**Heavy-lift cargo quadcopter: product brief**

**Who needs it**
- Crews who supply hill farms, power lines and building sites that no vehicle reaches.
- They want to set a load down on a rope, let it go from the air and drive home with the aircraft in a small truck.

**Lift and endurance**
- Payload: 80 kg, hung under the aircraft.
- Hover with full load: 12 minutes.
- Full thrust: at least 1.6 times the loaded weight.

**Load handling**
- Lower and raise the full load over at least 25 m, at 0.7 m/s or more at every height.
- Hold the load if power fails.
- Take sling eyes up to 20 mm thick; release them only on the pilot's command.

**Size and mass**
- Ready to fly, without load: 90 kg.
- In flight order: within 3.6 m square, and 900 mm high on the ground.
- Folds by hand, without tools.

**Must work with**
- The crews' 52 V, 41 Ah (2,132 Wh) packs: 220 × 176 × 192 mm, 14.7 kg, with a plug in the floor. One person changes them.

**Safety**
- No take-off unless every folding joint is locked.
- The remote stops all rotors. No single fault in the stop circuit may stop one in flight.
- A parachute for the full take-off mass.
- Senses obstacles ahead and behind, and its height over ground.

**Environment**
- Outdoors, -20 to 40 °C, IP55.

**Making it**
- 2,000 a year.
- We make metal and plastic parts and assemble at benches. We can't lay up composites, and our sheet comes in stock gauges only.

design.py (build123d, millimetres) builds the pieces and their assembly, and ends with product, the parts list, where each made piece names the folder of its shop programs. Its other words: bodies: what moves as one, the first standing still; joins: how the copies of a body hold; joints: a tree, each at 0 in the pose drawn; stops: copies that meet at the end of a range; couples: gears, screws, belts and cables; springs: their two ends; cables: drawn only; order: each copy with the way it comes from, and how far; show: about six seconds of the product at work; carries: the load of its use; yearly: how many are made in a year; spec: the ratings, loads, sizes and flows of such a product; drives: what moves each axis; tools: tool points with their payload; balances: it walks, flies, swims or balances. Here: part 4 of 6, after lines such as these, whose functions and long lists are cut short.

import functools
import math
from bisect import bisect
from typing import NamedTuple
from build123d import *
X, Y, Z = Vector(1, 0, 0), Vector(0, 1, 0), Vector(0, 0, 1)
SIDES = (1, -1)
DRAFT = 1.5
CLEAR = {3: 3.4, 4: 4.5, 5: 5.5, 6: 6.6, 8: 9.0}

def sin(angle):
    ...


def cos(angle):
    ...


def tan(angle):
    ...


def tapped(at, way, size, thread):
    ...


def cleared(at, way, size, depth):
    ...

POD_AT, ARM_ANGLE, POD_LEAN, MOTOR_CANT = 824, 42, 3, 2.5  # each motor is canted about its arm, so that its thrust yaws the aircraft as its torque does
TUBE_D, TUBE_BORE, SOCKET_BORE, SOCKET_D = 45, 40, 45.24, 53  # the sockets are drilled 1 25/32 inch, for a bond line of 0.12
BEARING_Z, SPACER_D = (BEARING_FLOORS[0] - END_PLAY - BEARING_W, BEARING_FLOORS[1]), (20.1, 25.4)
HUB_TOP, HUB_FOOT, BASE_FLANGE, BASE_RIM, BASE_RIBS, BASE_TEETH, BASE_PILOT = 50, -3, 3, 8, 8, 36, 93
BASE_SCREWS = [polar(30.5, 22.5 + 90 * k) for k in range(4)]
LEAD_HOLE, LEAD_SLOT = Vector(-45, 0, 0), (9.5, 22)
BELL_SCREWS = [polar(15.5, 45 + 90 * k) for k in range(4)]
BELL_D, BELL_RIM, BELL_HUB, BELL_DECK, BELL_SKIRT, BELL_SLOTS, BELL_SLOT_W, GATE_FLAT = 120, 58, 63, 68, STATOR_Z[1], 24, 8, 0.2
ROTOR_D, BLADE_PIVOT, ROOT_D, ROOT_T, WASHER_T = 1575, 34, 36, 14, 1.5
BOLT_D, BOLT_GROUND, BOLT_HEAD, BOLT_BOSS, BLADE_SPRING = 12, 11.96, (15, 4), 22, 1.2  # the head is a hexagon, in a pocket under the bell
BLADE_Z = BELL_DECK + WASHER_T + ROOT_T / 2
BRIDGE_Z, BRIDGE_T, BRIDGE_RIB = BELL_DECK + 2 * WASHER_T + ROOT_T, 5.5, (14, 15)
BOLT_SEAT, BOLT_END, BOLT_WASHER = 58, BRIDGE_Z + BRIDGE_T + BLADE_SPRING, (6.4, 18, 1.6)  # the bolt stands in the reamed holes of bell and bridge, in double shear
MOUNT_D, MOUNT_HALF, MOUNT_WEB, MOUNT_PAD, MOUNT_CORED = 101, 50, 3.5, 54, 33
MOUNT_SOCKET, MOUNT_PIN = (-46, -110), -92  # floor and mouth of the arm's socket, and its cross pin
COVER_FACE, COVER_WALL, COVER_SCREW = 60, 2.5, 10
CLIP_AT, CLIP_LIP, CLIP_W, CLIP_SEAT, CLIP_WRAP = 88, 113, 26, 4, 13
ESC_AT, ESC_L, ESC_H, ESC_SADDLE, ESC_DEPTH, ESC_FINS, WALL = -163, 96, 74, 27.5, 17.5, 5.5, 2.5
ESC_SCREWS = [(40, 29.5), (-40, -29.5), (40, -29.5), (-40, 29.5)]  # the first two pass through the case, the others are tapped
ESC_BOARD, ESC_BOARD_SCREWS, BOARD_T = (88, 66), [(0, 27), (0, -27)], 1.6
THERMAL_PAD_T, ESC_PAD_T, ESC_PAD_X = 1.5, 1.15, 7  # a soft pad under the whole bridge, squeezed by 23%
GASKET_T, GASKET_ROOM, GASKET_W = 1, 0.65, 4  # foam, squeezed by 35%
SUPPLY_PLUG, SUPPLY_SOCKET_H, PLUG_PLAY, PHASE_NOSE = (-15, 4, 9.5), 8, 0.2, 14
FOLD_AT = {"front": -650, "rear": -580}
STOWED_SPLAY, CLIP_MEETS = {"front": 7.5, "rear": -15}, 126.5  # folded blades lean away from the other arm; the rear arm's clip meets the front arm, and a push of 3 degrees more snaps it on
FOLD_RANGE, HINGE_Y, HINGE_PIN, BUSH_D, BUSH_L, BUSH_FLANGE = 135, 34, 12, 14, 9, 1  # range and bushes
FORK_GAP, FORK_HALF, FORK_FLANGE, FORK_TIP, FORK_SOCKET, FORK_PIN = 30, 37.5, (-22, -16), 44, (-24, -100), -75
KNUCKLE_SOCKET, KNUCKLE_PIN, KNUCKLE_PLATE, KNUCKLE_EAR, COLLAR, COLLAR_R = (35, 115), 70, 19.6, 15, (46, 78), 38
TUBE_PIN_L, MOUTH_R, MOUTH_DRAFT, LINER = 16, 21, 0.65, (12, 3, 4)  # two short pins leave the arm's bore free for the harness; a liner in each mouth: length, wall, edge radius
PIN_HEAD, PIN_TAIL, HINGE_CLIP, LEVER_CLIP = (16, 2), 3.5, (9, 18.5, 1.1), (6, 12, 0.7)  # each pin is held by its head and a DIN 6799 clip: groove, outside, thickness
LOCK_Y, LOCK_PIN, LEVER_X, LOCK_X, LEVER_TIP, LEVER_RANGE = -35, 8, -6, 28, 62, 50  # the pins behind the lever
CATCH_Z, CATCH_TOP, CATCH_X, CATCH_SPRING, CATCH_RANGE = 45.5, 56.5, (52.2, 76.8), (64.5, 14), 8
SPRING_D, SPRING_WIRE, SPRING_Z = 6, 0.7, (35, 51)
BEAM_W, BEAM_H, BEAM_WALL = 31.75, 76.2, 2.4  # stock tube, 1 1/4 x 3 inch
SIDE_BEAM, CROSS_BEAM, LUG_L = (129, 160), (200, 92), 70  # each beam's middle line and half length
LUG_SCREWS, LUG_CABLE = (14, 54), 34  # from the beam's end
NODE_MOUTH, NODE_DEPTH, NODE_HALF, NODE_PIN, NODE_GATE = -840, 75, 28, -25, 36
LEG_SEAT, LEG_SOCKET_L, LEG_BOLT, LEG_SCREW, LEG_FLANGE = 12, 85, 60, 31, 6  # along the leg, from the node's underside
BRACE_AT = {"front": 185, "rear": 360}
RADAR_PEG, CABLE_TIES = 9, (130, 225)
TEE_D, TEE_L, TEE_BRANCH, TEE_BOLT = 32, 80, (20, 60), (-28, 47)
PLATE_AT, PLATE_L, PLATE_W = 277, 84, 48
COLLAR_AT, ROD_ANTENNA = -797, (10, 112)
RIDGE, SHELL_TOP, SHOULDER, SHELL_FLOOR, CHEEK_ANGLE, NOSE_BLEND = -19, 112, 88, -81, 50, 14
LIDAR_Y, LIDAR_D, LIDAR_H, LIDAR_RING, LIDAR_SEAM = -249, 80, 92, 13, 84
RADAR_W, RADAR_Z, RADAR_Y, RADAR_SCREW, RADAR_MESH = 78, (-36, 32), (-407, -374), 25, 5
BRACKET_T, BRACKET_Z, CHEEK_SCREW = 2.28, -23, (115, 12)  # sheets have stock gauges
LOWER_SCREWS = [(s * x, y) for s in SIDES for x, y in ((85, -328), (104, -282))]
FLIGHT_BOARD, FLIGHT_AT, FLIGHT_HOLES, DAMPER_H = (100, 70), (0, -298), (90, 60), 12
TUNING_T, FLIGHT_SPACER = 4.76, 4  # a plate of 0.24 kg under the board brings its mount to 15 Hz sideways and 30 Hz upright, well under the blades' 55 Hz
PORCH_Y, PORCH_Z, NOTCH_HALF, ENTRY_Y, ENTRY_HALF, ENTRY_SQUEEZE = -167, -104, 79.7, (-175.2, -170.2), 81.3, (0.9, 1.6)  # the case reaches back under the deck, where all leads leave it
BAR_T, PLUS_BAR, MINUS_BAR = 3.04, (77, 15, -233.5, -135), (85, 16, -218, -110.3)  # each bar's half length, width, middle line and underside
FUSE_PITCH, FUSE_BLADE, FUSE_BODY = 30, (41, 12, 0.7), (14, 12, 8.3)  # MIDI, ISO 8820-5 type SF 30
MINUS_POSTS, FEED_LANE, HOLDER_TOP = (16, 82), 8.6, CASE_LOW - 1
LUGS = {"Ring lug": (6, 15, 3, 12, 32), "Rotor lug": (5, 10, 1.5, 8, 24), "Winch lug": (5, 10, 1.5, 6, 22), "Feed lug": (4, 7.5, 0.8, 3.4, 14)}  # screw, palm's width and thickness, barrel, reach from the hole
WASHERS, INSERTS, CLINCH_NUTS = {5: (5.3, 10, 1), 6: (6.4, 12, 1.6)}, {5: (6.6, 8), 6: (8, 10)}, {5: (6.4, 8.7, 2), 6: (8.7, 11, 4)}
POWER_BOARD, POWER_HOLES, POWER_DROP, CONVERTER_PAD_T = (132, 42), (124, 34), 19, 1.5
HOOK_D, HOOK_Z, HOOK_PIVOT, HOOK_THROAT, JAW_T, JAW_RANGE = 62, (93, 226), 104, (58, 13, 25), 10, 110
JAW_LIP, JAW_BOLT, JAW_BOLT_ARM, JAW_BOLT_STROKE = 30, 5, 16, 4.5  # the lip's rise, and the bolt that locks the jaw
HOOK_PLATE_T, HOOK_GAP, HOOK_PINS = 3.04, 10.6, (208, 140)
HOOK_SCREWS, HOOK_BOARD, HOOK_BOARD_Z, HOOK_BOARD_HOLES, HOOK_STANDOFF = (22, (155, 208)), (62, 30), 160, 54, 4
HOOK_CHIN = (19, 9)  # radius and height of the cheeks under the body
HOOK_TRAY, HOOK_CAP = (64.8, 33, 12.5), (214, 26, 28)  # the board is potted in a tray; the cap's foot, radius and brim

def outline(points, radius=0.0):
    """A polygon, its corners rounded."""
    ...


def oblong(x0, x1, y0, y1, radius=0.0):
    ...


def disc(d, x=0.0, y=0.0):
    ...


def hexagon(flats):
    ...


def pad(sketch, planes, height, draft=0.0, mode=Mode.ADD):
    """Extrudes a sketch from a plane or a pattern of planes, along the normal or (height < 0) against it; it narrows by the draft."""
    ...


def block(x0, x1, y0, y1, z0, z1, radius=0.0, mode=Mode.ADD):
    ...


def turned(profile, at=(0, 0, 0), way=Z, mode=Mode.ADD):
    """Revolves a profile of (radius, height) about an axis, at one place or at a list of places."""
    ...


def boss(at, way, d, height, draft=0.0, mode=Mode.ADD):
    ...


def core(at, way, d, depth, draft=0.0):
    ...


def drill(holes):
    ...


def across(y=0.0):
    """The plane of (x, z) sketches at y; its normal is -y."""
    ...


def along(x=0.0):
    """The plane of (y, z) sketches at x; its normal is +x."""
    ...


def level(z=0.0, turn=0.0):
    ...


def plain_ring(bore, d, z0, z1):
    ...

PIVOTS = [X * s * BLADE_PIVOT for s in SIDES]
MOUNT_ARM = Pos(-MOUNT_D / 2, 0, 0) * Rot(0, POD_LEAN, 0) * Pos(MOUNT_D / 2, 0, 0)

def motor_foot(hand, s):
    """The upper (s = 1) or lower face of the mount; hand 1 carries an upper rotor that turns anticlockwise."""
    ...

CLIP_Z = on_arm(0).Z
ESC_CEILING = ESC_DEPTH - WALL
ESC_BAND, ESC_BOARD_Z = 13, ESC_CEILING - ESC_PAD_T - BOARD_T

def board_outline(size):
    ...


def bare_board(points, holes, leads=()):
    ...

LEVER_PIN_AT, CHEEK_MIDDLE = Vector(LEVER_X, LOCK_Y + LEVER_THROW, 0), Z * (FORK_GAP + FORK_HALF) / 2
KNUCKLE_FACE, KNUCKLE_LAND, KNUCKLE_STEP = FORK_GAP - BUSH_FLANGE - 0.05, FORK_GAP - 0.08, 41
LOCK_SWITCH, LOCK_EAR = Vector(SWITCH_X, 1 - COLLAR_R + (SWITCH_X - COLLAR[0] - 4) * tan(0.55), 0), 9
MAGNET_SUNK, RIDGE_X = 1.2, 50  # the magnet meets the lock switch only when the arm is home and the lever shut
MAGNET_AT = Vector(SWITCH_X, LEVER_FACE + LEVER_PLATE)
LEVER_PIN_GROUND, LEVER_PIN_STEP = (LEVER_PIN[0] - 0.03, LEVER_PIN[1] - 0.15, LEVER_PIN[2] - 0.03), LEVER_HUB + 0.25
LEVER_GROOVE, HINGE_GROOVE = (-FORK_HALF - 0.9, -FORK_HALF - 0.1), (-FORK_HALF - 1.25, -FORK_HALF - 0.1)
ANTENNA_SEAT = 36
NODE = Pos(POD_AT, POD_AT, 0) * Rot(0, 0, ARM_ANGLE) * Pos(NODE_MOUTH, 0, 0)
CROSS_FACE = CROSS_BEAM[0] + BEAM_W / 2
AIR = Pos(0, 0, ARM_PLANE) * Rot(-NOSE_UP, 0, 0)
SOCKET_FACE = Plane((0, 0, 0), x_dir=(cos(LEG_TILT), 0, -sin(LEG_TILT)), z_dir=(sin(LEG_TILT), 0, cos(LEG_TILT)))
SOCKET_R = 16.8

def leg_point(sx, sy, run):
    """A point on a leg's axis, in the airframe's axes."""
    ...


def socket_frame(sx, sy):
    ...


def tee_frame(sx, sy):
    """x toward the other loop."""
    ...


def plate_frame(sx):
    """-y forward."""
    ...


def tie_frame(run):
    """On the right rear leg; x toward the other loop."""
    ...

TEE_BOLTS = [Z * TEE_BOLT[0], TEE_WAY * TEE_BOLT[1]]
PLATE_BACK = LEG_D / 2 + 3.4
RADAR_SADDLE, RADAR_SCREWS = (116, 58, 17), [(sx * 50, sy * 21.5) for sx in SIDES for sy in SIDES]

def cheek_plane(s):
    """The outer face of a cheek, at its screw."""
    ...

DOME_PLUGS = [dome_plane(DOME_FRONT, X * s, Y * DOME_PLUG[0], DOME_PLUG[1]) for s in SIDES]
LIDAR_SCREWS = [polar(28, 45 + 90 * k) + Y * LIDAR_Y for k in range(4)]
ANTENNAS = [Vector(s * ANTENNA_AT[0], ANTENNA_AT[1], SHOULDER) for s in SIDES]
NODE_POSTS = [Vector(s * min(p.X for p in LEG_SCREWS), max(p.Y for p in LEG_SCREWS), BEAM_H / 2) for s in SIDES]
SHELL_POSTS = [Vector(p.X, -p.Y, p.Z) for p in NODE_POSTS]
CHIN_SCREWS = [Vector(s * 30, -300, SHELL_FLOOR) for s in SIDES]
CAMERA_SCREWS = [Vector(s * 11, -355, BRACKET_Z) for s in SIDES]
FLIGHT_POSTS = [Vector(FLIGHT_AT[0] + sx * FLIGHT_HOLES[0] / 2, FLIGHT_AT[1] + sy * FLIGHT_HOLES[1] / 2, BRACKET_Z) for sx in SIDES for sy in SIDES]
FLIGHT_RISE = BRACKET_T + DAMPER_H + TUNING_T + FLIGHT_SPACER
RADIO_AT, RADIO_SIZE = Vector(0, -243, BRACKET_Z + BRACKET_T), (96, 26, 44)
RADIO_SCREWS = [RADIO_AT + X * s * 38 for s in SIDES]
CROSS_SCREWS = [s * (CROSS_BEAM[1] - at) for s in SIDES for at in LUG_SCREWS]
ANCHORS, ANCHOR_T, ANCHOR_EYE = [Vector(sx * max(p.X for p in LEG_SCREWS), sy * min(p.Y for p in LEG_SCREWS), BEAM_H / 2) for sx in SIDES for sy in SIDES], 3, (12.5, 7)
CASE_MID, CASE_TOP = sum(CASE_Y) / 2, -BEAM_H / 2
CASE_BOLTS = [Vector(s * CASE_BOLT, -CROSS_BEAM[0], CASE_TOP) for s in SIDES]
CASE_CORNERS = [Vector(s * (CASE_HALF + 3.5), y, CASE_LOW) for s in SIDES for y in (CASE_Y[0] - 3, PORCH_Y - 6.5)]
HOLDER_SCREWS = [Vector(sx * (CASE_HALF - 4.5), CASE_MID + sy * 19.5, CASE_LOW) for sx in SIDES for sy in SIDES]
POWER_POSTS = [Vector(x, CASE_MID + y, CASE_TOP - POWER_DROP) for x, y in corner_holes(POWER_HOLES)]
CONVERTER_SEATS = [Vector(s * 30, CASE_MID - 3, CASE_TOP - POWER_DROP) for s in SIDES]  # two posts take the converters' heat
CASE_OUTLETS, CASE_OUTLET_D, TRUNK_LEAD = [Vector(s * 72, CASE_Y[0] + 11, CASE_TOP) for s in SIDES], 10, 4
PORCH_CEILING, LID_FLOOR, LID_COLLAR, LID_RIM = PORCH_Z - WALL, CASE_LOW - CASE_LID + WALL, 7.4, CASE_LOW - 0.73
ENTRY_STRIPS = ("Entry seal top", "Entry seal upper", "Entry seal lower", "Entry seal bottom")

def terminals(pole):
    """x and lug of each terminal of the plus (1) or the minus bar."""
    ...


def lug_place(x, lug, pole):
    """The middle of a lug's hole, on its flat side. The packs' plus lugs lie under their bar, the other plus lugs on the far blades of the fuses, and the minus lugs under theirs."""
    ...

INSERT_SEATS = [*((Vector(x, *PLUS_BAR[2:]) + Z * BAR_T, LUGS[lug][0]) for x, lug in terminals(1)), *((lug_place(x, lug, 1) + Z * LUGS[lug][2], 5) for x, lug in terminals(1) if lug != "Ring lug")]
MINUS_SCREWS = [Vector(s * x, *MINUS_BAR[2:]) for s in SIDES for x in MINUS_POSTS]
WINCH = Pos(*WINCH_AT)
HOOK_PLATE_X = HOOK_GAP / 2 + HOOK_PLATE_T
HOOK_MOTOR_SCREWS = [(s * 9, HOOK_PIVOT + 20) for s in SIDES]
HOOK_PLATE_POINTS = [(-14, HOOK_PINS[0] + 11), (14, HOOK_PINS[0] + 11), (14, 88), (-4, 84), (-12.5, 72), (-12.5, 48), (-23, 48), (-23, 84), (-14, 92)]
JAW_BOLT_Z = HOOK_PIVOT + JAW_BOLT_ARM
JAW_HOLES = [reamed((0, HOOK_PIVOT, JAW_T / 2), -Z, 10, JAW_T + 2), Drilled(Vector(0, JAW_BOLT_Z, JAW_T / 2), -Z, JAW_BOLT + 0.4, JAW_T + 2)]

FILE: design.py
def make_jaw(blank=False):
    """The throat lies under the pivot, and the bolt in its tail takes the moment of a swinging load. Opened, its shallow lip hangs 80 degrees down, and the sling drops off."""
    z, inner, outer = HOOK_THROAT
    heel, tip = Vector(-3.3, z - inner), Vector(-22, z - inner + 18.7 * tan(JAW_LIP))
    corners = [(outer, z - outer, outer - 1), (outer, z + 11, 14), (11, z + 32, 14), (11, HOOK_PIVOT + 3, 10), (6, JAW_BOLT_Z + 6.5, 5.5), (-6, JAW_BOLT_Z + 6.5, 5.5), (-11, HOOK_PIVOT + 3, 10), (-11, z + 37, 10), (inner, z + 11, 10),
               (inner, z - inner, inner - 0.5), (heel.X, heel.Y, inner - 0.5), (tip.X, tip.Y, 2.2), (-outer, tip.Y - 4.8, 2.2), (-7, z - outer, 18)]
    with BuildSketch() as shape:
        Polygon(*(c[:2] for c in corners), align=None)
        for u, v, radius in corners:
            fillet(shape.vertices().sort_by_distance((u, v, 0))[0], radius)
    with BuildPart() as jaw:
        pad(shape.sketch, level(-JAW_T / 2), JAW_T)
        fillet([e for face in jaw.faces().filter_by(Axis.Z) for e in face.edges()], 1.5)
        core((0, HOOK_PIVOT, JAW_T / 2), -Z, 9, JAW_T)
        if not blank:
            drill(JAW_HOLES)
    return jaw.part


JAW_SHAFT_END, JAW_FLAT = HOOK_PLATE_X + 11, 2.5


def make_jaw_shaft():
    """Pressed into the jaw; it runs in the plates, and its flat takes the gearmotor."""
    with BuildPart() as shaft:
        turned([(0, -HOOK_PLATE_X), (4.6, -HOOK_PLATE_X), (4.98, 0.4 - HOOK_PLATE_X), (4.98, -JAW_T / 2), (5.02, 0.5 - JAW_T / 2), (5.02, JAW_T / 2 - 0.5), (4.98, JAW_T / 2), (4.98, HOOK_PLATE_X - 0.2), (2.98, HOOK_PLATE_X - 0.2), (2.98, JAW_SHAFT_END), (0, JAW_SHAFT_END)], way=X)
        block(HOOK_PLATE_X + 1, JAW_SHAFT_END, -4, 4, JAW_FLAT, 4, mode=Mode.SUBTRACT)
    return shaft.part


def make_hook_spacer():
    """Spaces the plates; the upper one is the rope's thimble."""
    with BuildPart() as spacer:
        turned([(4.05, -HOOK_GAP / 2), (7.1, -HOOK_GAP / 2), (7.1, HOOK_GAP / 2), (4.05, HOOK_GAP / 2)])
    return spacer.part


def make_hook_gearmotor():
    x = HOOK_PLATE_X
    with BuildPart() as motor:
        pad(oblong(-12, 12, HOOK_PIVOT - 7.5, HOOK_PIVOT + 15, 2), along(x), 13)
        pad(oblong(-13, 13, HOOK_PIVOT + 14, HOOK_PIVOT + 24, 2), along(x), 3)
        boss((x + 7.5, 0, HOOK_PIVOT + 15), Z, 10, 26)
        turned([(0, 0), (4.55, 0), (4.55, 1), (5.55, 1), (5.55, 12), (0, 12)], (x, 0, HOOK_PIVOT), X, Mode.SUBTRACT)
        core([(x, y, z) for y, z in HOOK_MOTOR_SCREWS], X, CLEAR[3], 3)
    return motor.part


def make_hook_output():
    x = HOOK_PLATE_X
    with BuildPart() as output:
        turned([(0, 1.05), (5.5, 1.05), (5.5, 11.95), (0, 11.95)], (x, 0, 0), X)
        pad(disc(6) - oblong(-4, 4, JAW_FLAT + 0.02, 4), along(x), 11.3, mode=Mode.SUBTRACT)
    return output.part


JAW_BOLT_TIP, JAW_BOLT_COLLAR = -1, (-19, -14)  # along x, with the jaw locked


def make_bolt_solenoid():
    """On the left plate; its spring keeps the bolt in the jaw without power."""
    x, (back, front) = -HOOK_PLATE_X, JAW_BOLT_COLLAR
    with BuildPart() as body:
        pad(oblong(-13, 13, JAW_BOLT_Z - 6, HOOK_PIVOT + 23.3, 2), along(x), -3)
        boss((x, 0, JAW_BOLT_Z), -X, 11, 18)
        turned([(0, x), (JAW_BOLT / 2 + 0.03, x), (JAW_BOLT / 2 + 0.03, front), (3.55, front), (3.55, back - JAW_BOLT_STROKE), (0, back - JAW_BOLT_STROKE)], Z * JAW_BOLT_Z, X, Mode.SUBTRACT)
        core([(x, y, z) for y, z in HOOK_MOTOR_SCREWS], -X, CLEAR[3], 3)
    return body.part


def make_jaw_bolt():
    r, (back, front) = JAW_BOLT / 2 - 0.01, JAW_BOLT_COLLAR
    with BuildPart() as bolt:
        turned([(0, back), (3.5, back), (3.5, front), (r, front), (r, JAW_BOLT_TIP - 0.5), (r - 0.5, JAW_BOLT_TIP), (0, JAW_BOLT_TIP)], Z * JAW_BOLT_Z, X)
    return bolt.part


def make_hook_battery():
    with BuildPart() as pack:
        block(HOOK_PLATE_X, HOOK_PLATE_X + 12, -13, 13, HOOK_PINS[1] + 9, HOOK_PINS[0] - 9, 2)
    return pack.part


HOOK_COIL_Z = HOOK_PLATE_POINTS[0][1]


def make_hook_coil():
    """On top of the plates, 4 mm under the dock's coil."""
    return plain_ring(12, 42, HOOK_COIL_Z, HOOK_COIL_Z + 2.5)


def make_hook_board():
    return bare_board(board_outline(HOOK_BOARD), [(s * HOOK_BOARD_HOLES / 2, 0) for s in SIDES])


def tray_plan(wall):
    x, y = HOOK_TRAY[0] / 2 - wall, HOOK_TRAY[1] / 2 - wall
    return oblong(-x, x, -y, y, 2 - wall)


TRAY_POSTS, HOOK_PARTS = [X * s * HOOK_BOARD_HOLES / 2 for s in SIDES], (29.5, 14, 3.7)


def make_hook_tray():
    """Its floor lies on the hook's plate."""
    with BuildPart() as tray:
        pad(tray_plan(0), level(HOOK_TRAY[2]), -HOOK_TRAY[2], 0.5)
        pad(tray_plan(1), level(HOOK_TRAY[2]), 1.2 - HOOK_TRAY[2], 0.5, Mode.SUBTRACT)
        boss(TRAY_POSTS, Z, 6, HOOK_STANDOFF, 1)
        core(TRAY_POSTS, Z, CLEAR[3], HOOK_STANDOFF, 1)
    return tray.part


def make_hook_potting():
    """Fills the tray, over the board and the ends of its leads."""
    with BuildPart() as potting:
        pad(tray_plan(1), level(HOOK_TRAY[2]), 1.2 - HOOK_TRAY[2], 0.5)
        pad(outline(board_outline(HOOK_BOARD), 1), level(HOOK_STANDOFF), BOARD_T, mode=Mode.SUBTRACT)
        pad(oblong(-HOOK_PARTS[0], HOOK_PARTS[0], -HOOK_PARTS[1], HOOK_PARTS[1], 1), level(HOOK_STANDOFF + BOARD_T), HOOK_PARTS[2], mode=Mode.SUBTRACT)
        core(TRAY_POSTS, Z, 6, HOOK_STANDOFF + BOARD_T + 1.7)
    return potting.part


def cap_profile(wall):
    foot, r, _ = HOOK_CAP
    return [(r - wall, foot + 2 * (not wall)), (r - wall - 0.2, HOOK_Z[1] - 3 - wall / 2), (r - 2 - wall / 2, HOOK_Z[1] - 0.7 - wall), (4, HOOK_Z[1] - 0.1 - wall)]


def make_hook_cap():
    """Roofs the coil and the antenna, which steel would screen; its brim lies in a groove of the two halves."""
    foot, _, brim = HOOK_CAP
    with BuildPart() as cap:
        turned([(brim, foot), (brim, foot + 2), *cap_profile(0), *cap_profile(WALL)[::-1]])
    return cap.part


HOOK_BOLTS, HOOK_BOLT_SEAT = [Vector(0, s * HOOK_SCREWS[0], z) for z in HOOK_SCREWS[1] for s in SIDES], 8
HOOK_HOLES = {True: [cleared(p + X * HOOK_BOLT_SEAT, -X, 4, HOOK_BOLT_SEAT + 1) for p in HOOK_BOLTS], False: [tapped(p, X, 4, 10) for p in HOOK_BOLTS]}
# half width, from, to, depth: for the gearmotor and the cell in the case, and for the solenoid and the tray in the cover
HOOK_POCKETS = {True: [(13.6, HOOK_Z[0] + 2.8, HOOK_PINS[0] - 8, 22)], False: [(13.6, JAW_BOLT_Z - 7, 130, 14), (6.3, JAW_BOLT_Z - 6.5, 134, 27.2), (12, JAW_BOLT_Z, 146, 24.5), (17.2, 127, 193, 21.5)]}
HOOK_WAYS = [(1, 173, 181), (-1, 133, 147)]  # side, from, to: where leads cross from one half to the other


def hook_half(back, through, blank):
    """One half of the hook's body, at +x: solid steel, which brings the hook to 2 kg, so that it hangs in wind and winds the rope tight. The jaw swings out through a slot toward back.
    Rain runs through between the plates and out of this slot; every electric part is sealed by itself. The screws go through one half into the other."""
    r, low, (foot, cap, brim) = HOOK_D / 2, HOOK_Z[0], HOOK_CAP
    with BuildPart() as half:
        turned([(0, low), (r - 2, low), (r, low + 2), (r, foot + 3), (r - 1.5, foot + 4.5), (cap + 0.3, foot + 4.5), (cap + 0.3, foot + 2.1), (brim + 0.6, foot + 2.1), (brim + 0.6, foot), (0, foot)])
        pad(disc(2 * HOOK_CHIN[0]) & oblong(HOOK_PLATE_X + 0.15, r, -r, r), level(low), -HOOK_CHIN[1])
        split(bisect_by=along())
        pad(oblong(-14.6, 14.6, low - 2, foot + 1), along(), HOOK_PLATE_X + 0.15, mode=Mode.SUBTRACT)
        pad(oblong(*sorted((-back * 24, back * (r + 1))), low - 2, HOOK_PINS[1] + 5), along(), JAW_T / 2 + 0.8, mode=Mode.SUBTRACT)
        for wide, z0, z1, depth in HOOK_POCKETS[through]:
            pad(oblong(-wide, wide, z0, z1, 1.5), along(), depth, mode=Mode.SUBTRACT)
        pad(oblong(7.5, 13.6, 190, foot + 1), along(), 16.5, mode=Mode.SUBTRACT)
        for side, z0, z1 in HOOK_WAYS:
            pad(disc(2 * r - 6) & oblong(-1, r, *sorted((0, side * back * r))), level(z0), z1 - z0, mode=Mode.SUBTRACT)
        core((HOOK_PLATE_X, 0, HOOK_PINS[0]), X, 8.4, 7)
        if through:
            core([p + X * HOOK_BOLT_SEAT for p in HOOK_BOLTS], X, 8, r)
        if not blank:
            drill(HOOK_HOLES[through])
    return half.part


def make_hook_case(blank=False):
    return hook_half(1, True, blank)


def make_hook_cover(blank=False):
    return hook_half(-1, False, blank)


# ---------------------------------------------------------------- standard parts
CAP_HEADS = {3: (5.5, 2.5), 4: (7, 3), 5: (8.5, 4), 6: (10, 5)}


def socket_screw(profile, key, depth):
    with BuildPart() as screw:
        turned(profile)
        with BuildSketch(level(max(z for _, z in profile))):
            RegularPolygon(key / 2, 6, major_radius=False)
        extrude(amount=-depth, mode=Mode.SUBTRACT)
    return screw.part


def make_cap_screw(d, length):
    head, key = CAP_HEADS[d]
    return socket_screw([(0, -length), (0.38 * d, -length), (d / 2, 0.12 * d - length), (d / 2, 0), (head / 2, 0), (head / 2, 0.9 * d), (0.45 * head, d), (0, d)], key, 0.55 * d)


def make_button_screw(d, length):
    return socket_screw([(0, -length), (0.38 * d, -length), (d / 2, 0.12 * d - length), (d / 2, 0), (0.95 * d, 0), (0.95 * d, 0.08 * d), (0.86 * d, 0.22 * d), (0.39 * d, 0.55 * d), (0, 0.55 * d)], 0.6 * d, 0.35 * d)


def make_set_screw(d, length):
    return socket_screw([(0, -length), (0.38 * d, -length), (d / 2, 0.12 * d - length), (d / 2, 0), (0, 0)], d / 2, 0.45 * d)


def make_shoulder_screw():
    """ISO 7379, 5 x 25 with M4"""
    return socket_screw([(0, -31), (2, -31), (2, -25), (2.49, -25), (2.49, 0), (4.5, 0), (4.5, 4), (0, 4)], 2.5, 2.2)


def make_tapping_screw(d, length):
    with BuildPart() as screw:
        turned([(0, -length), (0.1 * d, -length), (d / 2, 0.8 * d - length), (d / 2, 0), (0.95 * d, 0), (0.95 * d, 0.48 * d), (0.62 * d, 0.83 * d), (0, 0.83 * d)])
        pad(oblong(-0.5 * d, 0.5 * d, -0.1 * d, 0.1 * d), [level(0.83 * d, a) for a in (0, 90)], -0.45 * d, mode=Mode.SUBTRACT)
    return screw.part


def make_nut(d, flats, height, insert=0.0):
    with BuildPart() as nut:
        pad(hexagon(flats), level(), height)
        if insert:
            boss(Z * height, Z, 0.94 * flats, insert, 20)
        core((0, 0, 0), Z, d, height + insert)
    return nut.part


def make_washer(bore, d, t):
    return plain_ring(bore, d, 0, t)


def make_dowel(d, length):
    with BuildPart() as pin:
        turned([(0, 0), (0.4 * d, 0), (d / 2, 0.1 * d), (d / 2, length - 0.1 * d), (0.4 * d, length), (0, length)])
    return pin.part


def make_clip(groove, d, thickness):
    """DIN 6799; it opens toward +x."""
    with BuildPart() as clip:
        pad(disc(d) - disc(groove) - outline([(0, -0.42 * groove), (0.3 * groove, -0.42 * groove), (d, -0.5 * d), (d, 0.5 * d), (0.3 * groove, 0.42 * groove), (0, 0.42 * groove)]), level(), thickness)
    return clip.part


def make_grommet(hole, bore, length, flange, draft, squeeze=0.04):
    """Pressed into a cable's hole; it bears with its flange at z = 0."""
    r = hole / 2 + squeeze
    with BuildPart() as grommet:
        turned([(bore / 2, -length), (r - length * tan(draft), -length), (r, 0), (flange / 2, 0), (flange / 2, 1), (bore / 2, 1)])
    return grommet.part


def make_inner_ring(bore, d, width):
    return plain_ring(bore, bore + 0.32 * (d - bore), 0, width)


def make_outer_ring(bore, d, width):
    """With the balls and seals."""
    inner, lip = (bore + 0.32 * (d - bore)) / 2 + 0.03, (d - 0.32 * (d - bore)) / 2
    with BuildPart() as part:
        turned([(inner, 0.3), (lip, 0.3), (lip, 0), (d / 2, 0), (d / 2, width), (lip, width), (lip, width - 0.3), (inner, width - 0.3)])
    return part.part


# ---------------------------------------------------------------- where the copies go, and in what order
PLACES, BODIES = {}, {"frame": []}
JOINS, JOINTS, STOPS, SPRINGS, DRIVES, COUPLES, CABLES = [], [], [], [], [], [], []
WORLD, OVER = Location(), Rot(180, 0, 0)


def put(piece, place, body="frame"):
    PLACES.setdefault(piece, []).append(place)
    BODIES.setdefault(body, []).append(name := f"{piece}-{len(PLACES[piece])}")
    return name


def point(frame, *p):
    return [round(v, 3) for v in (frame * Pos(*p)).position]


def heading(frame, way):
    return [round(v, 6) for v in (frame * Pos(way)).position - frame.position]


def seat(at, way):
    return Plane(at, z_dir=way).location


def step(copies, frame=None, way=None, travel=0):
    move = {"from": heading(frame, way), "travel": travel} if way else {}
    return {"put": copies if isinstance(copies, list) else [copies], **move}


def group(name, steps, frame=None, way=None, travel=0):
    """Built aside, then put in."""
    return [{"group": name, "steps": steps}, step("@" + name, frame, way, travel)]


def fasten(piece, frame, points, out, travel, body="frame"):
    """Screws, nuts or pins whose z points out of the work, and the step that puts them. Next to plastics and boards a nylon patch locks them, as thread lock would craze these."""
    return step([put(piece, frame * seat(p, out), body) for p in points], frame, out, travel)


def join(how, copy, *others):
    JOINS.extend([copy, other, how] for other in others)


def hinge(name, on, frame, at, axis, **words):
    JOINTS.append({"name": name, "type": "hinge", "on": on, "moves": name, "at": point(frame, *at), "axis": heading(frame, axis), **words})


def stop(joint, at, a, b):
    STOPS.append({"joint": joint, "at": at, "between": [a, b]})


def cross_pin(frame, x, length, body, *holders):
    """Driven through a bonded socket while its epoxy is wet."""
    pin = put(f"Pin 5x{length}", frame * seat((x, -length / 2, 0), Y), body)
    join("press", pin, *holders)
    return step(pin, frame, Y, length + 10)


def bearing(kind, place, inner_body, outer_body):
    return [put(f"{kind} inner ring", place, inner_body), put(f"{kind} outer ring", place, outer_body)]


def sealed_saddle(side, seal, body):
    """The steps that build a controller's saddle, with its gasket, the seal in its sleeve and the socket over it."""
    foot, insert, gasket = put("Controller saddle", side, body), put(seal, side, body), put("Controller gasket", side * Pos(0, 0, ESC_SADDLE - GASKET_ROOM), body)
    join("press", foot, insert), join("glue", foot, gasket, socket := put("Supply socket", side * Pos(0, 0, ESC_SADDLE), body))
    return [step(foot, side, Z, 40), step([insert, gasket], side, Z, 10), step(socket, side, Z, 10)]


def controller(place, body):
    """The case with its board on a thermal pad. Gives its steps, and the step that plugs its motor in."""
    case, heat_pad = put("Controller case", place, body), put("Thermal pad", place * Pos(0, 0, ESC_CEILING), body)
    board = put("Controller board", place * Pos(0, 0, ESC_CEILING - ESC_PAD_T) * OVER, body)
    inlet, socket, plug = (put(piece, place, body) for piece in ("Supply plug", "Phase socket", "Phase plug"))
    join("glue", case, socket, heat_pad), join("solder", board, inlet), join("snap", socket, plug)
    return [step(case), step(heat_pad, place, -Z, 25), *group(f"fitted {board.lower()}", [step(board), step(inlet, place, -Z, 10)], place, -Z, 25),
            fasten("Button screw M3x6, nylon patch", place, [(x, y, ESC_BOARD_Z) for x, y in ESC_BOARD_SCREWS], -Z, 25, body), step(socket, place, -Z, 25)], step(plug, place, X, PHASE_NOSE + 1)


def blade_fold(upright):
    """The angle at which a blade's neck meets a rib of the bridge."""
    x, y = BLADE_PIVOT - BRIDGE_RIB[0] + 1.9, BRIDGE_RIB[1] + 0.1
    return round(180 - math.degrees(math.atan2(y, x) + math.asin((ROOT_D / 2 + 1.9 - upright * ROOT_T * tan(DRAFT)) / math.hypot(x, y))), 1)


def motor(name, arm, foot, hand, turn, upright):
    """One motor on its mount, and its propeller. Gives the steps of each."""
    rotor, spun = name, foot * Rot(0, 0, turn if upright else -turn)
    base, stator, grommet = put("Motor base", foot, arm), put("Stator", foot, arm), put("Motor grommet", foot * Pos(LEAD_HOLE + Z * BASE_FLANGE), arm)
    low, high = (bearing("Motor bearing", foot * Pos(0, 0, z), rotor, arm) for z in BEARING_Z)
    shaft, spacer, nut = put("Motor shaft", spun, rotor), put("Bearing spacer", spun, rotor), put("Lock nut", spun * Pos(0, 0, BEARING_Z[0]), rotor)
    can, magnets, bell = (put(piece, spun, rotor) for piece in ("Motor can", "Magnet ring", "Motor bell"))
    bolts = [put("Blade bolt", spun * Pos(p + Z * BOLT_SEAT), rotor) for p in PIVOTS]
    join("glue", base, stator, low[1]), join("glue", can, magnets, bell), join("glue", bell, *bolts), join("press", base, high[1], grommet), join("press", shaft, low[0], high[0])
    hinge(rotor, arm, foot, (0, 0, 0), Z * hand * (1 if upright else -1))
    DRIVES.append({"joint": rotor, "by": [stator, magnets], "rated": 18, "peak": 30, "speed": 2400 * 6})
    steps = [*group(f"{name} stator", [step(base), step(grommet, foot, Z, 55), step(high, foot, Z, 30), step(shaft, foot, Z, 70), step(spacer, foot, -Z, 50), step(low, foot, -Z, 30), step(nut, foot, -Z, 15), step(stator, foot, Z, 65)], foot, Z, 30),
             fasten("Cap screw M5x12, thread lock", foot, [p + Z * BASE_FLANGE for p in BASE_SCREWS], Z, 80, arm),
             *group(f"{name} bell", [step(bell), step(bolts, foot, -Z, 45), step(can, foot, -Z, 20), step(magnets, foot, -Z, 45)], foot, Z, 60),
             fasten("Cap screw M5x12, thread lock", spun, [p + Z * BELL_HUB for p in BELL_SCREWS], Z, 25, rotor)]
    under, over = ([put("Blade washer", spun * Pos(p + Z * z), rotor) for p in PIVOTS] for z in (BELL_DECK, BRIDGE_Z - WASHER_T))
    bridge, blades, moulded, fold = put("Blade bridge", spun * Pos(0, 0, BRIDGE_Z), rotor), [], [], blade_fold(upright)
    for k, p in enumerate(PIVOTS):
        joint, place = f"{name} blade {k + 1}", spun * Pos(p + Z * BLADE_Z) * Rot(0, 0, 180 * k) * (WORLD if upright else OVER)
        blades.append(put("Blade ccw" if hand > 0 else "Blade cw", place, joint))
        spar, bush = put("Blade spar", place * (WORLD if hand > 0 else OVER), joint), put("Blade bush", place, joint)
        join("overmould", blades[k], spar, bush)
        moulded += group(f"{joint} moulding", [step(spar), step(bush, place, Z, 15), step(blades[k], place, Z, 30)], foot, Z, 25)
        hinge(joint, rotor, place, (0, 0, 0), Z, range=[-fold, fold], holds_by=[over[k], blades[k]])
        stop(joint, fold, blades[k], bridge), stop(joint, -fold, blades[k], bridge)
    cap = (("Blade spring", -BLADE_SPRING), ("Blade cap washer", 0), ("Button screw M6x12, thread lock", BOLT_WASHER[2]))
    return steps, [step(under, foot, Z, 30), *moulded, step(over, foot, Z, 15), step(bridge, foot, Z, 25), *(fasten(piece, spun, [p + Z * (BOLT_END + rise) for p in PIVOTS], Z, 20, rotor) for piece, rise in cap)]


def stowed(name, hand, turn, splay):
    """The joint values that lay a rotor's blades along its arm."""
    return {name: (90 - turn) * hand + splay, f"{name} blade 1": 88, f"{name} blade 2": -88}


# name: side, end, and how far its upper and lower rotors are turned from the arm's line
ARMS = {"right front": (1, -1, 98, 94), "left front": (-1, -1, 86, 92), "left rear": (-1, 1, 19, 105), "right rear": (1, 1, 88, 86)}
NODES, ARM_FRAMES, HINGE_FRAMES, STOWED = {}, {}, {}, {}

def arm(name):
    """Gives the steps of the stub, of the folding arm, and of its propellers."""
    sx, sy, *turns = ARMS[name]
    end, hand = ("front", "rear")[sy > 0], sx * sy
    frame = ARM_FRAMES[name] = AIR * Pos(sx * POD_AT, sy * POD_AT, 0) * Rot(0, 0, math.degrees(math.atan2(sy * sin(ARM_ANGLE), sx * cos(ARM_ANGLE))))
    upright = frame * Pos(FOLD_AT[end], 0, 0)
    fold = HINGE_FRAMES[name] = upright * (OVER if hand > 0 else WORLD)  # the pin lies toward the middle of the aircraft
    pod, body, lever_body, catch_body = frame * MOUNT_ARM.inverse(), f"{name} fold", f"{name} lever", f"{name} catch"

    stub, fork = put(f"{end.capitalize()} stub tube", frame), put("Hinge fork", fold)
    join("glue", stub, fork, NODES[name])
    liners = [put("Mouth liner", fold * seat(X * -0.1 * s, X * s), owner) for s, owner in zip(SIDES, ("frame", body))]
    stub_steps = [step(stub), step(fork, frame, X, 90), cross_pin(fold, FORK_PIN, 50, "frame", fork), step(liners[0], frame, X, 60)]
    if end == "front":
        ring_at = frame * Pos(COLLAR_AT, 0, 0)
        join("glue", collar := put("Antenna collar", ring_at), stub)
        stub_steps += [step(collar, frame, -X, 140), step(put("Rod antenna", ring_at * Pos(0, 0, -ANTENNA_SEAT)), frame, -Z, 15)]
    stub_steps = [*group(f"{name} stub", stub_steps, frame, X, NODE_DEPTH + 10), cross_pin(frame, NODE_MOUTH + NODE_PIN, 55, "frame", NODES[name])]

    tube, knuckle, mount, cover = put(f"{end.capitalize()} arm tube", frame, body), put("Hinge knuckle", fold, body), put("Motor mount ccw" if hand > 0 else "Motor mount cw", pod, body), put("Pod cover", pod, body)
    bushes = [put("Hinge bush", fold * seat((0, HINGE_Y, s * KNUCKLE_FACE), Z * s), body) for s in SIDES]
    tube_pins = [put("Pin 5x16", fold * seat((KNUCKLE_PIN, s * (TUBE_BORE / 2 + 0.1), 0), Y * s), body) for s in SIDES]
    lock_pin = put("Lock pin", fold * Pos(LOCK_X, LOCK_Y, -27.5), body)  # a slip fit, set in retaining compound, so that it leaves no hoop stress in the cast ears
    join("glue", tube, knuckle, mount), join("glue", knuckle, lock_pin, liners[1]), join("glue", fork, liners[0]), join("press", knuckle, *bushes, *tube_pins)
    steps = [step(tube), *group(f"{name} knuckle", [step(knuckle), step(bushes[0], fold, Z, 15), step(bushes[1], fold, -Z, 15), step(lock_pin, fold, Z, 65), step(liners[1], fold, -X, 30)], frame, -X, 90),
             *(step(pin, fold, Y * s, TUBE_PIN_L + 5) for s, pin in zip(SIDES, tube_pins)), fasten("Lock switch", fold, [LOCK_SWITCH], -Y, 25, body), step(mount, frame, X, 75), cross_pin(frame, MOUNT_PIN, 50, body, mount)]
    sides = [frame * Pos(ESC_AT, 0, 0) * Rot(-90 * s, 0, 0) for s in SIDES]
    for side, seal in zip(sides, ("Switch lead seal", "Arm lead seal")):
        steps += sealed_saddle(side, seal, body)
    controllers = [controller(side * Pos(0, 0, ESC_SADDLE), body) for side in sides]
    for k, side in enumerate(sides):
        steps += group(f"{name} controller {k + 1}", controllers[k][0], side, Z, 30)
    steps += [fasten("Cap screw M4x80, thread lock", side, [(x, y, ESC_SADDLE + ESC_DEPTH) for x, y in ESC_SCREWS[:2]], Z, 90, body) for side in sides]
    steps += [step(cover, pod, X, 120), fasten("Button screw M4x10, nylon patch", pod, [(COVER_FACE - 2, 0, s * COVER_SCREW) for s in SIDES], X, 20, body)]
    if end == "rear":
        side = pod * Pos(0, 0, CLIP_Z) * Rot(0, POD_LEAN, 0) * (OVER if hand > 0 else WORLD)
        steps += [step(put("Fold clip", side, body), side, Y, 20), fasten("Cap screw M5x12, thread lock", side, [(0, MOUNT_PAD + CLIP_SEAT, 0)], Y, 70, body)]
    propellers, after = [], {lever_body: LEVER_RANGE, catch_body: CATCH_RANGE}
    for s, level_name, turn in zip(SIDES, ("upper", "lower"), turns):
        rotor, foot = f"{name} {level_name} rotor", pod * motor_foot(hand, s)
        motor_steps, propeller = motor(rotor, body, foot, hand * s, turn, s > 0)
        steps += [*motor_steps, controllers[s < 0][1]]
        propellers += propeller
        laid = stowed(rotor, hand * s, turn, s * STOWED_SPLAY[end])
        after.update(laid), STOWED.update(laid)

    lever, spring = put("Lock lever", fold, lever_body), put("Catch spring", upright * Pos(CATCH_SPRING[0], -hand * CATCH_SPRING[1], SPRING_Z[0]), body)
    rocker = upright * Pos(CATCH_SPRING[0], 0, 0) * Rot(0, 0, 180 * (hand > 0))
    catch = put("Safety catch", rocker, catch_body)
    pin, lever_pin = put("Hinge pin", axle := upright * Pos(0, -hand * HINGE_Y, 0)), put("Lever pin", fold * Pos(LEVER_PIN_AT))
    clips = put("Clip 9", axle * Pos(0, 0, HINGE_GROOVE[1] - HINGE_CLIP[2])), put("Clip 6", fold * Pos(LEVER_PIN_AT + Z * (LEVER_GROOVE[1] - LEVER_CLIP[2])))
    magnet = put("Lever magnet", fold * seat(MAGNET_AT - Y * MAGNET_SUNK, Y), lever_body)
    join("glue", lever, magnet), join("snap", pin, clips[0]), join("snap", lever_pin, clips[1])
    hinge(body, "frame", fold, (0, HINGE_Y, 0), Z, range=[0, FOLD_RANGE], holds_by=[lever, lock_pin], after=after)
    hinge(lever_body, "frame", fold, (LEVER_X, LOCK_Y, 0), -Z, range=[0, LEVER_RANGE], holds_by=[catch, lever], after={catch_body: CATCH_RANGE})
    hinge(catch_body, body, rocker, (0, 0, CATCH_Z), -X, range=[0, CATCH_RANGE])
    stop(body, 0, knuckle, fork), stop(body, FOLD_RANGE, knuckle, fork), stop(lever_body, 0, lever, lock_pin), stop(lever_body, LEVER_RANGE, lever, fork)
    stop(catch_body, 0, catch, knuckle), stop(catch_body, CATCH_RANGE, catch, knuckle)
    SPRINGS.append({"copy": spring, "from": [body, point(rocker, 0, CATCH_SPRING[1], SPRING_Z[0])], "to": [catch_body, point(rocker, 0, CATCH_SPRING[1], SPRING_Z[1])]})
    steps = [*group(f"{name} arm", steps, frame, X, 70), step(pin, frame, Z, 85), step(clips[0], frame, -X, 18), fasten("Set screw M4x8, thread lock", fold, [CHEEK_MIDDLE + Y * (HINGE_Y + HINGE_PIN / 2 + 8)], Y, 15),
             *group(f"{name} lever", [step(lever), step(magnet, fold, Y, 8)], fold, -Y, 30), step(lever_pin, fold, Z, 85), step(clips[1], frame, -X, 12),
             fasten("Set screw M4x8, thread lock", fold, [LEVER_PIN_AT + CHEEK_MIDDLE - X * (LEVER_PIN_GROUND[0] / 2 + 8)], -X, 15), step(spring, frame, Z, 20),
             {**step(catch, frame, Z, 25), "turn": {"at": point(rocker, 0, 0, CATCH_Z), "axis": heading(rocker, -X), "angle": CATCH_RANGE - 2}}, fasten("Catch pivot", upright, [(COLLAR[0] + 31, 0, CATCH_Z)], X, 40, body)]
    return stub_steps, steps, propellers


def centre_frame():
    ends, grommets = {}, []
    for name, (sx, sy, *_) in ARMS.items():
        NODES[name] = put("Frame node", AIR * Rot(180 * (sy < 0), 180 * (sx < 0), 0) * NODE)
        ends.setdefault(sy, []).append((NODES[name], sx))
    sides, groups = [put("Side beam", AIR * Pos(s * SIDE_BEAM[0], 0, 0) * Rot(0, 0, -90 * s)) for s in SIDES], {}
    for sy, nodes in ends.items():
        cross = put("Cross beam", AIR * Pos(0, sy * CROSS_BEAM[0], 0) * Rot(0, 0, 180 * (sy < 0)))
        groups[sy] = [step(cross), *(step(node, AIR, X * sx, LUG_L + 10) for node, sx in nodes)]
        for node, sx in nodes:
            join("glue", node, cross, sides[sx < 0])
            hole = (sx * SIDE_BEAM[0], sy * (SIDE_BEAM[1] - LUG_CABLE), -BEAM_H / 2)
            join("press", sides[sx < 0], grommet := put("Harness grommet", AIR * seat(hole, -Z)))  # silicone fills the gaps between its leads
            grommets.append(grommet)
    return [*groups[-1], step(sides, AIR, Y, LUG_L + 10), *group("rear end", groups[1], AIR, Y, LUG_L + 10), step(grommets, AIR, -Z, 10), fasten("Cap screw M6x16, nylon patch", AIR, [(x, CROSS_FACE, 0) for x in CROSS_SCREWS], Y, 25)]


def through_bolt(frame, at, half, length):
    return [fasten(f"Cap screw M5x{length}", frame, [at + Y * half], Y, length + 10), fasten("Lock nut M5", frame, [at - Y * half], -Y, 15)]


def landing_gear():
    steps = []
    for sx, side in zip(SIDES, ("Right", "Left")):
        plate = AIR * plate_frame(sx).location
        loop = [step(tube := put(f"{side} landing loop", AIR)), step(put("Leg plate", plate), plate, Z, PLATE_AT + PLATE_L), fasten("Tapping screw 4.2x9.5", plate, [Y * PLATE_BACK], Y, 15)]
        sockets = [AIR * socket_frame(sx, sy).location for sy in SIDES]
        for frame in sockets:
            join("glue", tube, socket := put("Leg socket", frame))
            loop += [step(socket, frame, Z, LEG_SOCKET_L), *through_bolt(frame, Z * -LEG_BOLT, SOCKET_R + 0.03, 40)]
        steps += group(f"{side} landing gear", loop, AIR, Vector(sx, 0, -0.1).normalized(), 120)
        steps += [fasten("Cap screw M6x20, thread lock", frame, [Y * s * LEG_SCREW - SOCKET_FACE.z_dir * LEG_FLANGE for s in SIDES], -SOCKET_FACE.z_dir, 25) for frame in sockets]
    for sy, end in ((-1, "front"), (1, "rear")):
        middle = AIR * Pos(leg_point(0, sy, BRACE_AT[end]))
        steps.append(step(put(f"{end.capitalize()} brace", middle), AIR, Y * sy, 60))
        for frame in (AIR * tee_frame(sx, sy).location for sx in SIDES):
            steps += [step(put("Tee front", frame), frame, -Y, 25), step(put("Tee back", frame), frame, Y, 25), *(s for p in TEE_BOLTS for s in through_bolt(frame, p, TEE_D / 2 + 0.5, 40))]
    for run in CABLE_TIES:
        join("tie", tie := put("Cable tie", AIR * tie_frame(run).location), "Right landing loop-1")
        steps.append({"put": [tie], "in_place": "tied"})
    radar, height = middle, RADAR_SADDLE[2]
    halves = [put("Radar saddle", radar), put("Radar saddle", radar * OVER)]
    return steps + [step(halves[0], radar, Z, 25), step(halves[1], radar, -Z, 25), step(put("Rear radar", radar * Pos(0, 0, height)), radar, Z, 15), step(put("Ground radar", radar * Pos(0, 0, -height)), radar, -Z, 15),
                    fasten("Cap screw M4x50, nylon patch", radar, [(x, y, -height - 10) for x, y in RADAR_SCREWS], -Z, 55)]


def nose():
    top = BRACKET_Z + BRACKET_T
    bracket = [step(put("Nose bracket", AIR * Pos(0, 0, BRACKET_Z))), step([put("Damper", AIR * Pos(p + Z * BRACKET_T)) for p in FLIGHT_POSTS], AIR, Z, 60), fasten("Button screw M3x6, nylon patch", AIR, FLIGHT_POSTS, -Z, 15),
               step(put("Pilot camera", AIR), AIR, -Z, 20), fasten("Button screw M4x10, nylon patch", AIR, [p + Z * BRACKET_T for p in CAMERA_SCREWS], Z, 60),
               step(put("Front radar", AIR), AIR, -Y, 20), fasten("Button screw M4x10, nylon patch", AIR, [(s * RADAR_SCREW, RADAR_Y[1] + BRACKET_T, 0) for s in SIDES], Y, 20)]
    inside = [*group("nose bracket", bracket, AIR, -Y, 60), fasten("Cap screw M6x20, thread lock", AIR, [(x, -CROSS_FACE - BRACKET_T, 0) for x in CROSS_SCREWS], -Y, 30),
              step(put("Radio module", AIR * Pos(RADIO_AT)), AIR, Z, 70), fasten("Button screw M4x10, nylon patch", AIR, [p - Z * BRACKET_T for p in RADIO_SCREWS], -Z, 25),
              step(put("Tuning plate", AIR * Pos(*FLIGHT_AT, top + DAMPER_H)), AIR, Z, 60), fasten("Board spacer", AIR, [p + Z * (FLIGHT_RISE - FLIGHT_SPACER) for p in FLIGHT_POSTS], Z, 55),
              step(put("Flight board", AIR * Pos(*FLIGHT_AT, BRACKET_Z + FLIGHT_RISE)), AIR, Z, 60), fasten("Button screw M3x14, nylon patch", AIR, [p + Z * (FLIGHT_RISE + BOARD_T) for p in FLIGHT_POSTS], Z, 55)]
    lower = [step(put("Lower shell", AIR)), step(put("Ground camera", AIR), AIR, -Z, 15), fasten("Button screw M4x10, nylon patch", AIR, [p + Z * WALL for p in CHIN_SCREWS], Z, 70)]
    cover, plugs = put("Upper shell", AIR), [put("Dome plug", AIR * plane.location) for plane in DOME_PLUGS]
    join("press", cover, *plugs)
    upper = [step(cover), *(step(plug, AIR, plane.z_dir, 8) for plug, plane in zip(plugs, DOME_PLUGS)), step(put("Lidar ring", AIR * Pos(0, LIDAR_Y, SHELL_TOP)), AIR, Z, 15), step(put("Lidar", AIR * Pos(0, LIDAR_Y, SHELL_TOP + LIDAR_RING)), AIR, Z, 15),
             fasten("Button screw M4x22, nylon patch", AIR, [p + Z * (SHELL_TOP - WALL) for p in LIDAR_SCREWS], -Z, 140), step([put("Satellite antenna", AIR * Pos(p)) for p in ANTENNAS], AIR, Z, 40),
             fasten("Thin nut M10", AIR, [p - Z * WALL for p in ANTENNAS], -Z, 60)]
    shells = [*group("lower shell", lower, AIR, -Z, 70), fasten("Tapping screw 4.2x9.5", AIR, [(x, y, BRACKET_Z - WALL) for x, y in LOWER_SCREWS], -Z, 70),
              *group("upper shell", upper, AIR, Z, 80), fasten("Cap screw M6x16, nylon patch", AIR, [p + Z * WALL for p in SHELL_POSTS], Z, 95),
              *(fasten("Tapping screw 4.2x9.5", AIR, [cheek_plane(s).origin], cheek_plane(s).z_dir, 15) for s in SIDES),
              step(put("Parachute", AIR), AIR, Z, 90), fasten("Cap screw M6x16, nylon patch", AIR, [p + Z * 4 for p in NODE_POSTS], Z, 60),
              step([put("Bridle anchor", AIR * Pos(p) * Rot(0, 0, math.copysign(90, -p.Y))) for p in ANCHORS], AIR, Z, 15), fasten("Cap screw M6x16, nylon patch", AIR, [p + Z * ANCHOR_T for p in ANCHORS], Z, 25)]
    return inside, shells


def terminal_screws(seats):
    """A washer and a screw from below at each (place, thread)."""
    steps = []
    for size, length in ((5, 10), (6, 14)):
        points = [p for p, d in seats if d == size]
        steps += [fasten(f"Washer M{size}", AIR, points, -Z, 35), fasten(f"Button screw M{size}x{length}, nylon patch", AIR, [p - Z * WASHERS[size][2] for p in points], -Z, 40)]
    return steps


def distribution():
    """Gives the steps that fit the case, and those that wire and shut it once the arms are on."""
    board = AIR * Pos(0, CASE_MID, CASE_TOP - POWER_DROP) * OVER
    shell, pads = put("Distribution case", AIR), [put("Converter pad", AIR * Pos(p)) for p in CONVERTER_SEATS]
    grommets, strips = [put("Case grommet", AIR * Pos(p)) for p in CASE_OUTLETS], [put(name, AIR * across(ENTRY_Y[1]).location) for name in ENTRY_STRIPS]
    holder, lid, gasket = put("Fuse holder", AIR), put("Distribution lid", AIR), put("Lid gasket", AIR * Pos(0, 0, LID_RIM))
    inserts = [put(f"Insert M{size}", AIR * Pos(p)) for p, size in INSERT_SEATS]
    minus, top = put("Return bar", AIR * Pos(0, *MINUS_BAR[2:])), Vector(0, *MINUS_BAR[2:]) + Z * BAR_T
    nuts, feeds = [put(f"Clinch nut M{LUGS[lug][0]}", AIR * Pos(top + X * x)) for x, lug in terminals(-1)], [top + X * s * FEED_LANE for s in SIDES]
    join("glue", shell, *pads, strips[0]), join("press", shell, *grommets), join("glue", lid, gasket, strips[3]), join("press", holder, *inserts), join("press", minus, *nuts)
    case = [step(shell), step(grommets, AIR, Z, 10), step(pads, AIR, -Z, 75), step(put("Power board", board), AIR, -Z, 75), fasten("Button screw M3x6, nylon patch", AIR, [p - Z * BOARD_T for p in POWER_POSTS], -Z, 75),
            *group("fuse holder", [step(holder), step(inserts, AIR, -Z, 15), *group("return bar", [step(minus), step(nuts, AIR, Z, 10)], AIR, Z, 10), fasten("Tapping screw 2.9x13", AIR, [p + Z * BAR_T for p in MINUS_SCREWS], Z, 20),
                                   step([put("Feed lug", AIR * Pos(p)) for p in feeds], AIR, Z, 10), fasten("Button screw M4x6, nylon patch", AIR, [p + Z * LUGS["Feed lug"][2] for p in feeds], Z, 15)], AIR, -Z, 30),
            fasten("Button screw M4x10, nylon patch", AIR, [Vector(p.X, p.Y, HOLDER_TOP - WALL) for p in HOLDER_SCREWS], -Z, 25), step(strips[0], AIR, -Z, 25)]
    lugs = {pole: [put(lug, AIR * Pos(lug_place(x, lug, pole)) * Rot(0, 180 * (pole < 0), 0)) for x, lug in terminals(pole)] for pole in SIDES}
    fused = [(Vector(x, *PLUS_BAR[2:]), "Winch fuse" if lug == "Winch lug" else "Rotor fuse") for x, lug in terminals(1) if lug != "Ring lug"]
    wiring = [{"put": lugs[-1], "path": [heading(AIR, way) for way in (Y * 46, Z * -40)]}, *terminal_screws([(lug_place(x, lug, -1) - Z * LUGS[lug][2], LUGS[lug][0]) for x, lug in terminals(-1)]), step(strips[1], AIR, -Z, 25), step(strips[2], AIR, -Z, 25),
              step(put("Bus bar", AIR * Pos(0, *PLUS_BAR[2:])), AIR, -Z, 15), step(lugs[1], AIR, -Z, 15), step([put(fuse, AIR * Pos(p)) for p, fuse in fused], AIR, -Z, 15),
              *terminal_screws([*((p + Vector(0, y, -FUSE_BLADE[2]), 5) for p, _ in fused for y in (0, FUSE_PITCH)), *((lug_place(x, lug, 1), 6) for x, lug in terminals(1) if lug == "Ring lug")]),
              *group("distribution lid", [step(lid), step(gasket, AIR, Z, 10), step(strips[3], AIR, Z, 30)], AIR, -Z, 30), fasten("Button screw M4x10, nylon patch", AIR, [p - Z * WALL for p in CASE_CORNERS], -Z, 40)]
    return [*group("distribution case", case, AIR, -Z, 40), fasten("Cap screw M6x12, thread lock", AIR, [p + Z * BEAM_WALL for p in CASE_BOLTS], Z, 95)], wiring


def inward(s, x):
    """A side plate's axes: z toward the middle of the winch."""
    return WINCH * Plane((s * x, 0, 0), x_dir=Y * -s, z_dir=X * -s).location


def on_axle(y, z, x=0.0):
    return WINCH * Plane((x, y, z), x_dir=Y, z_dir=X).location
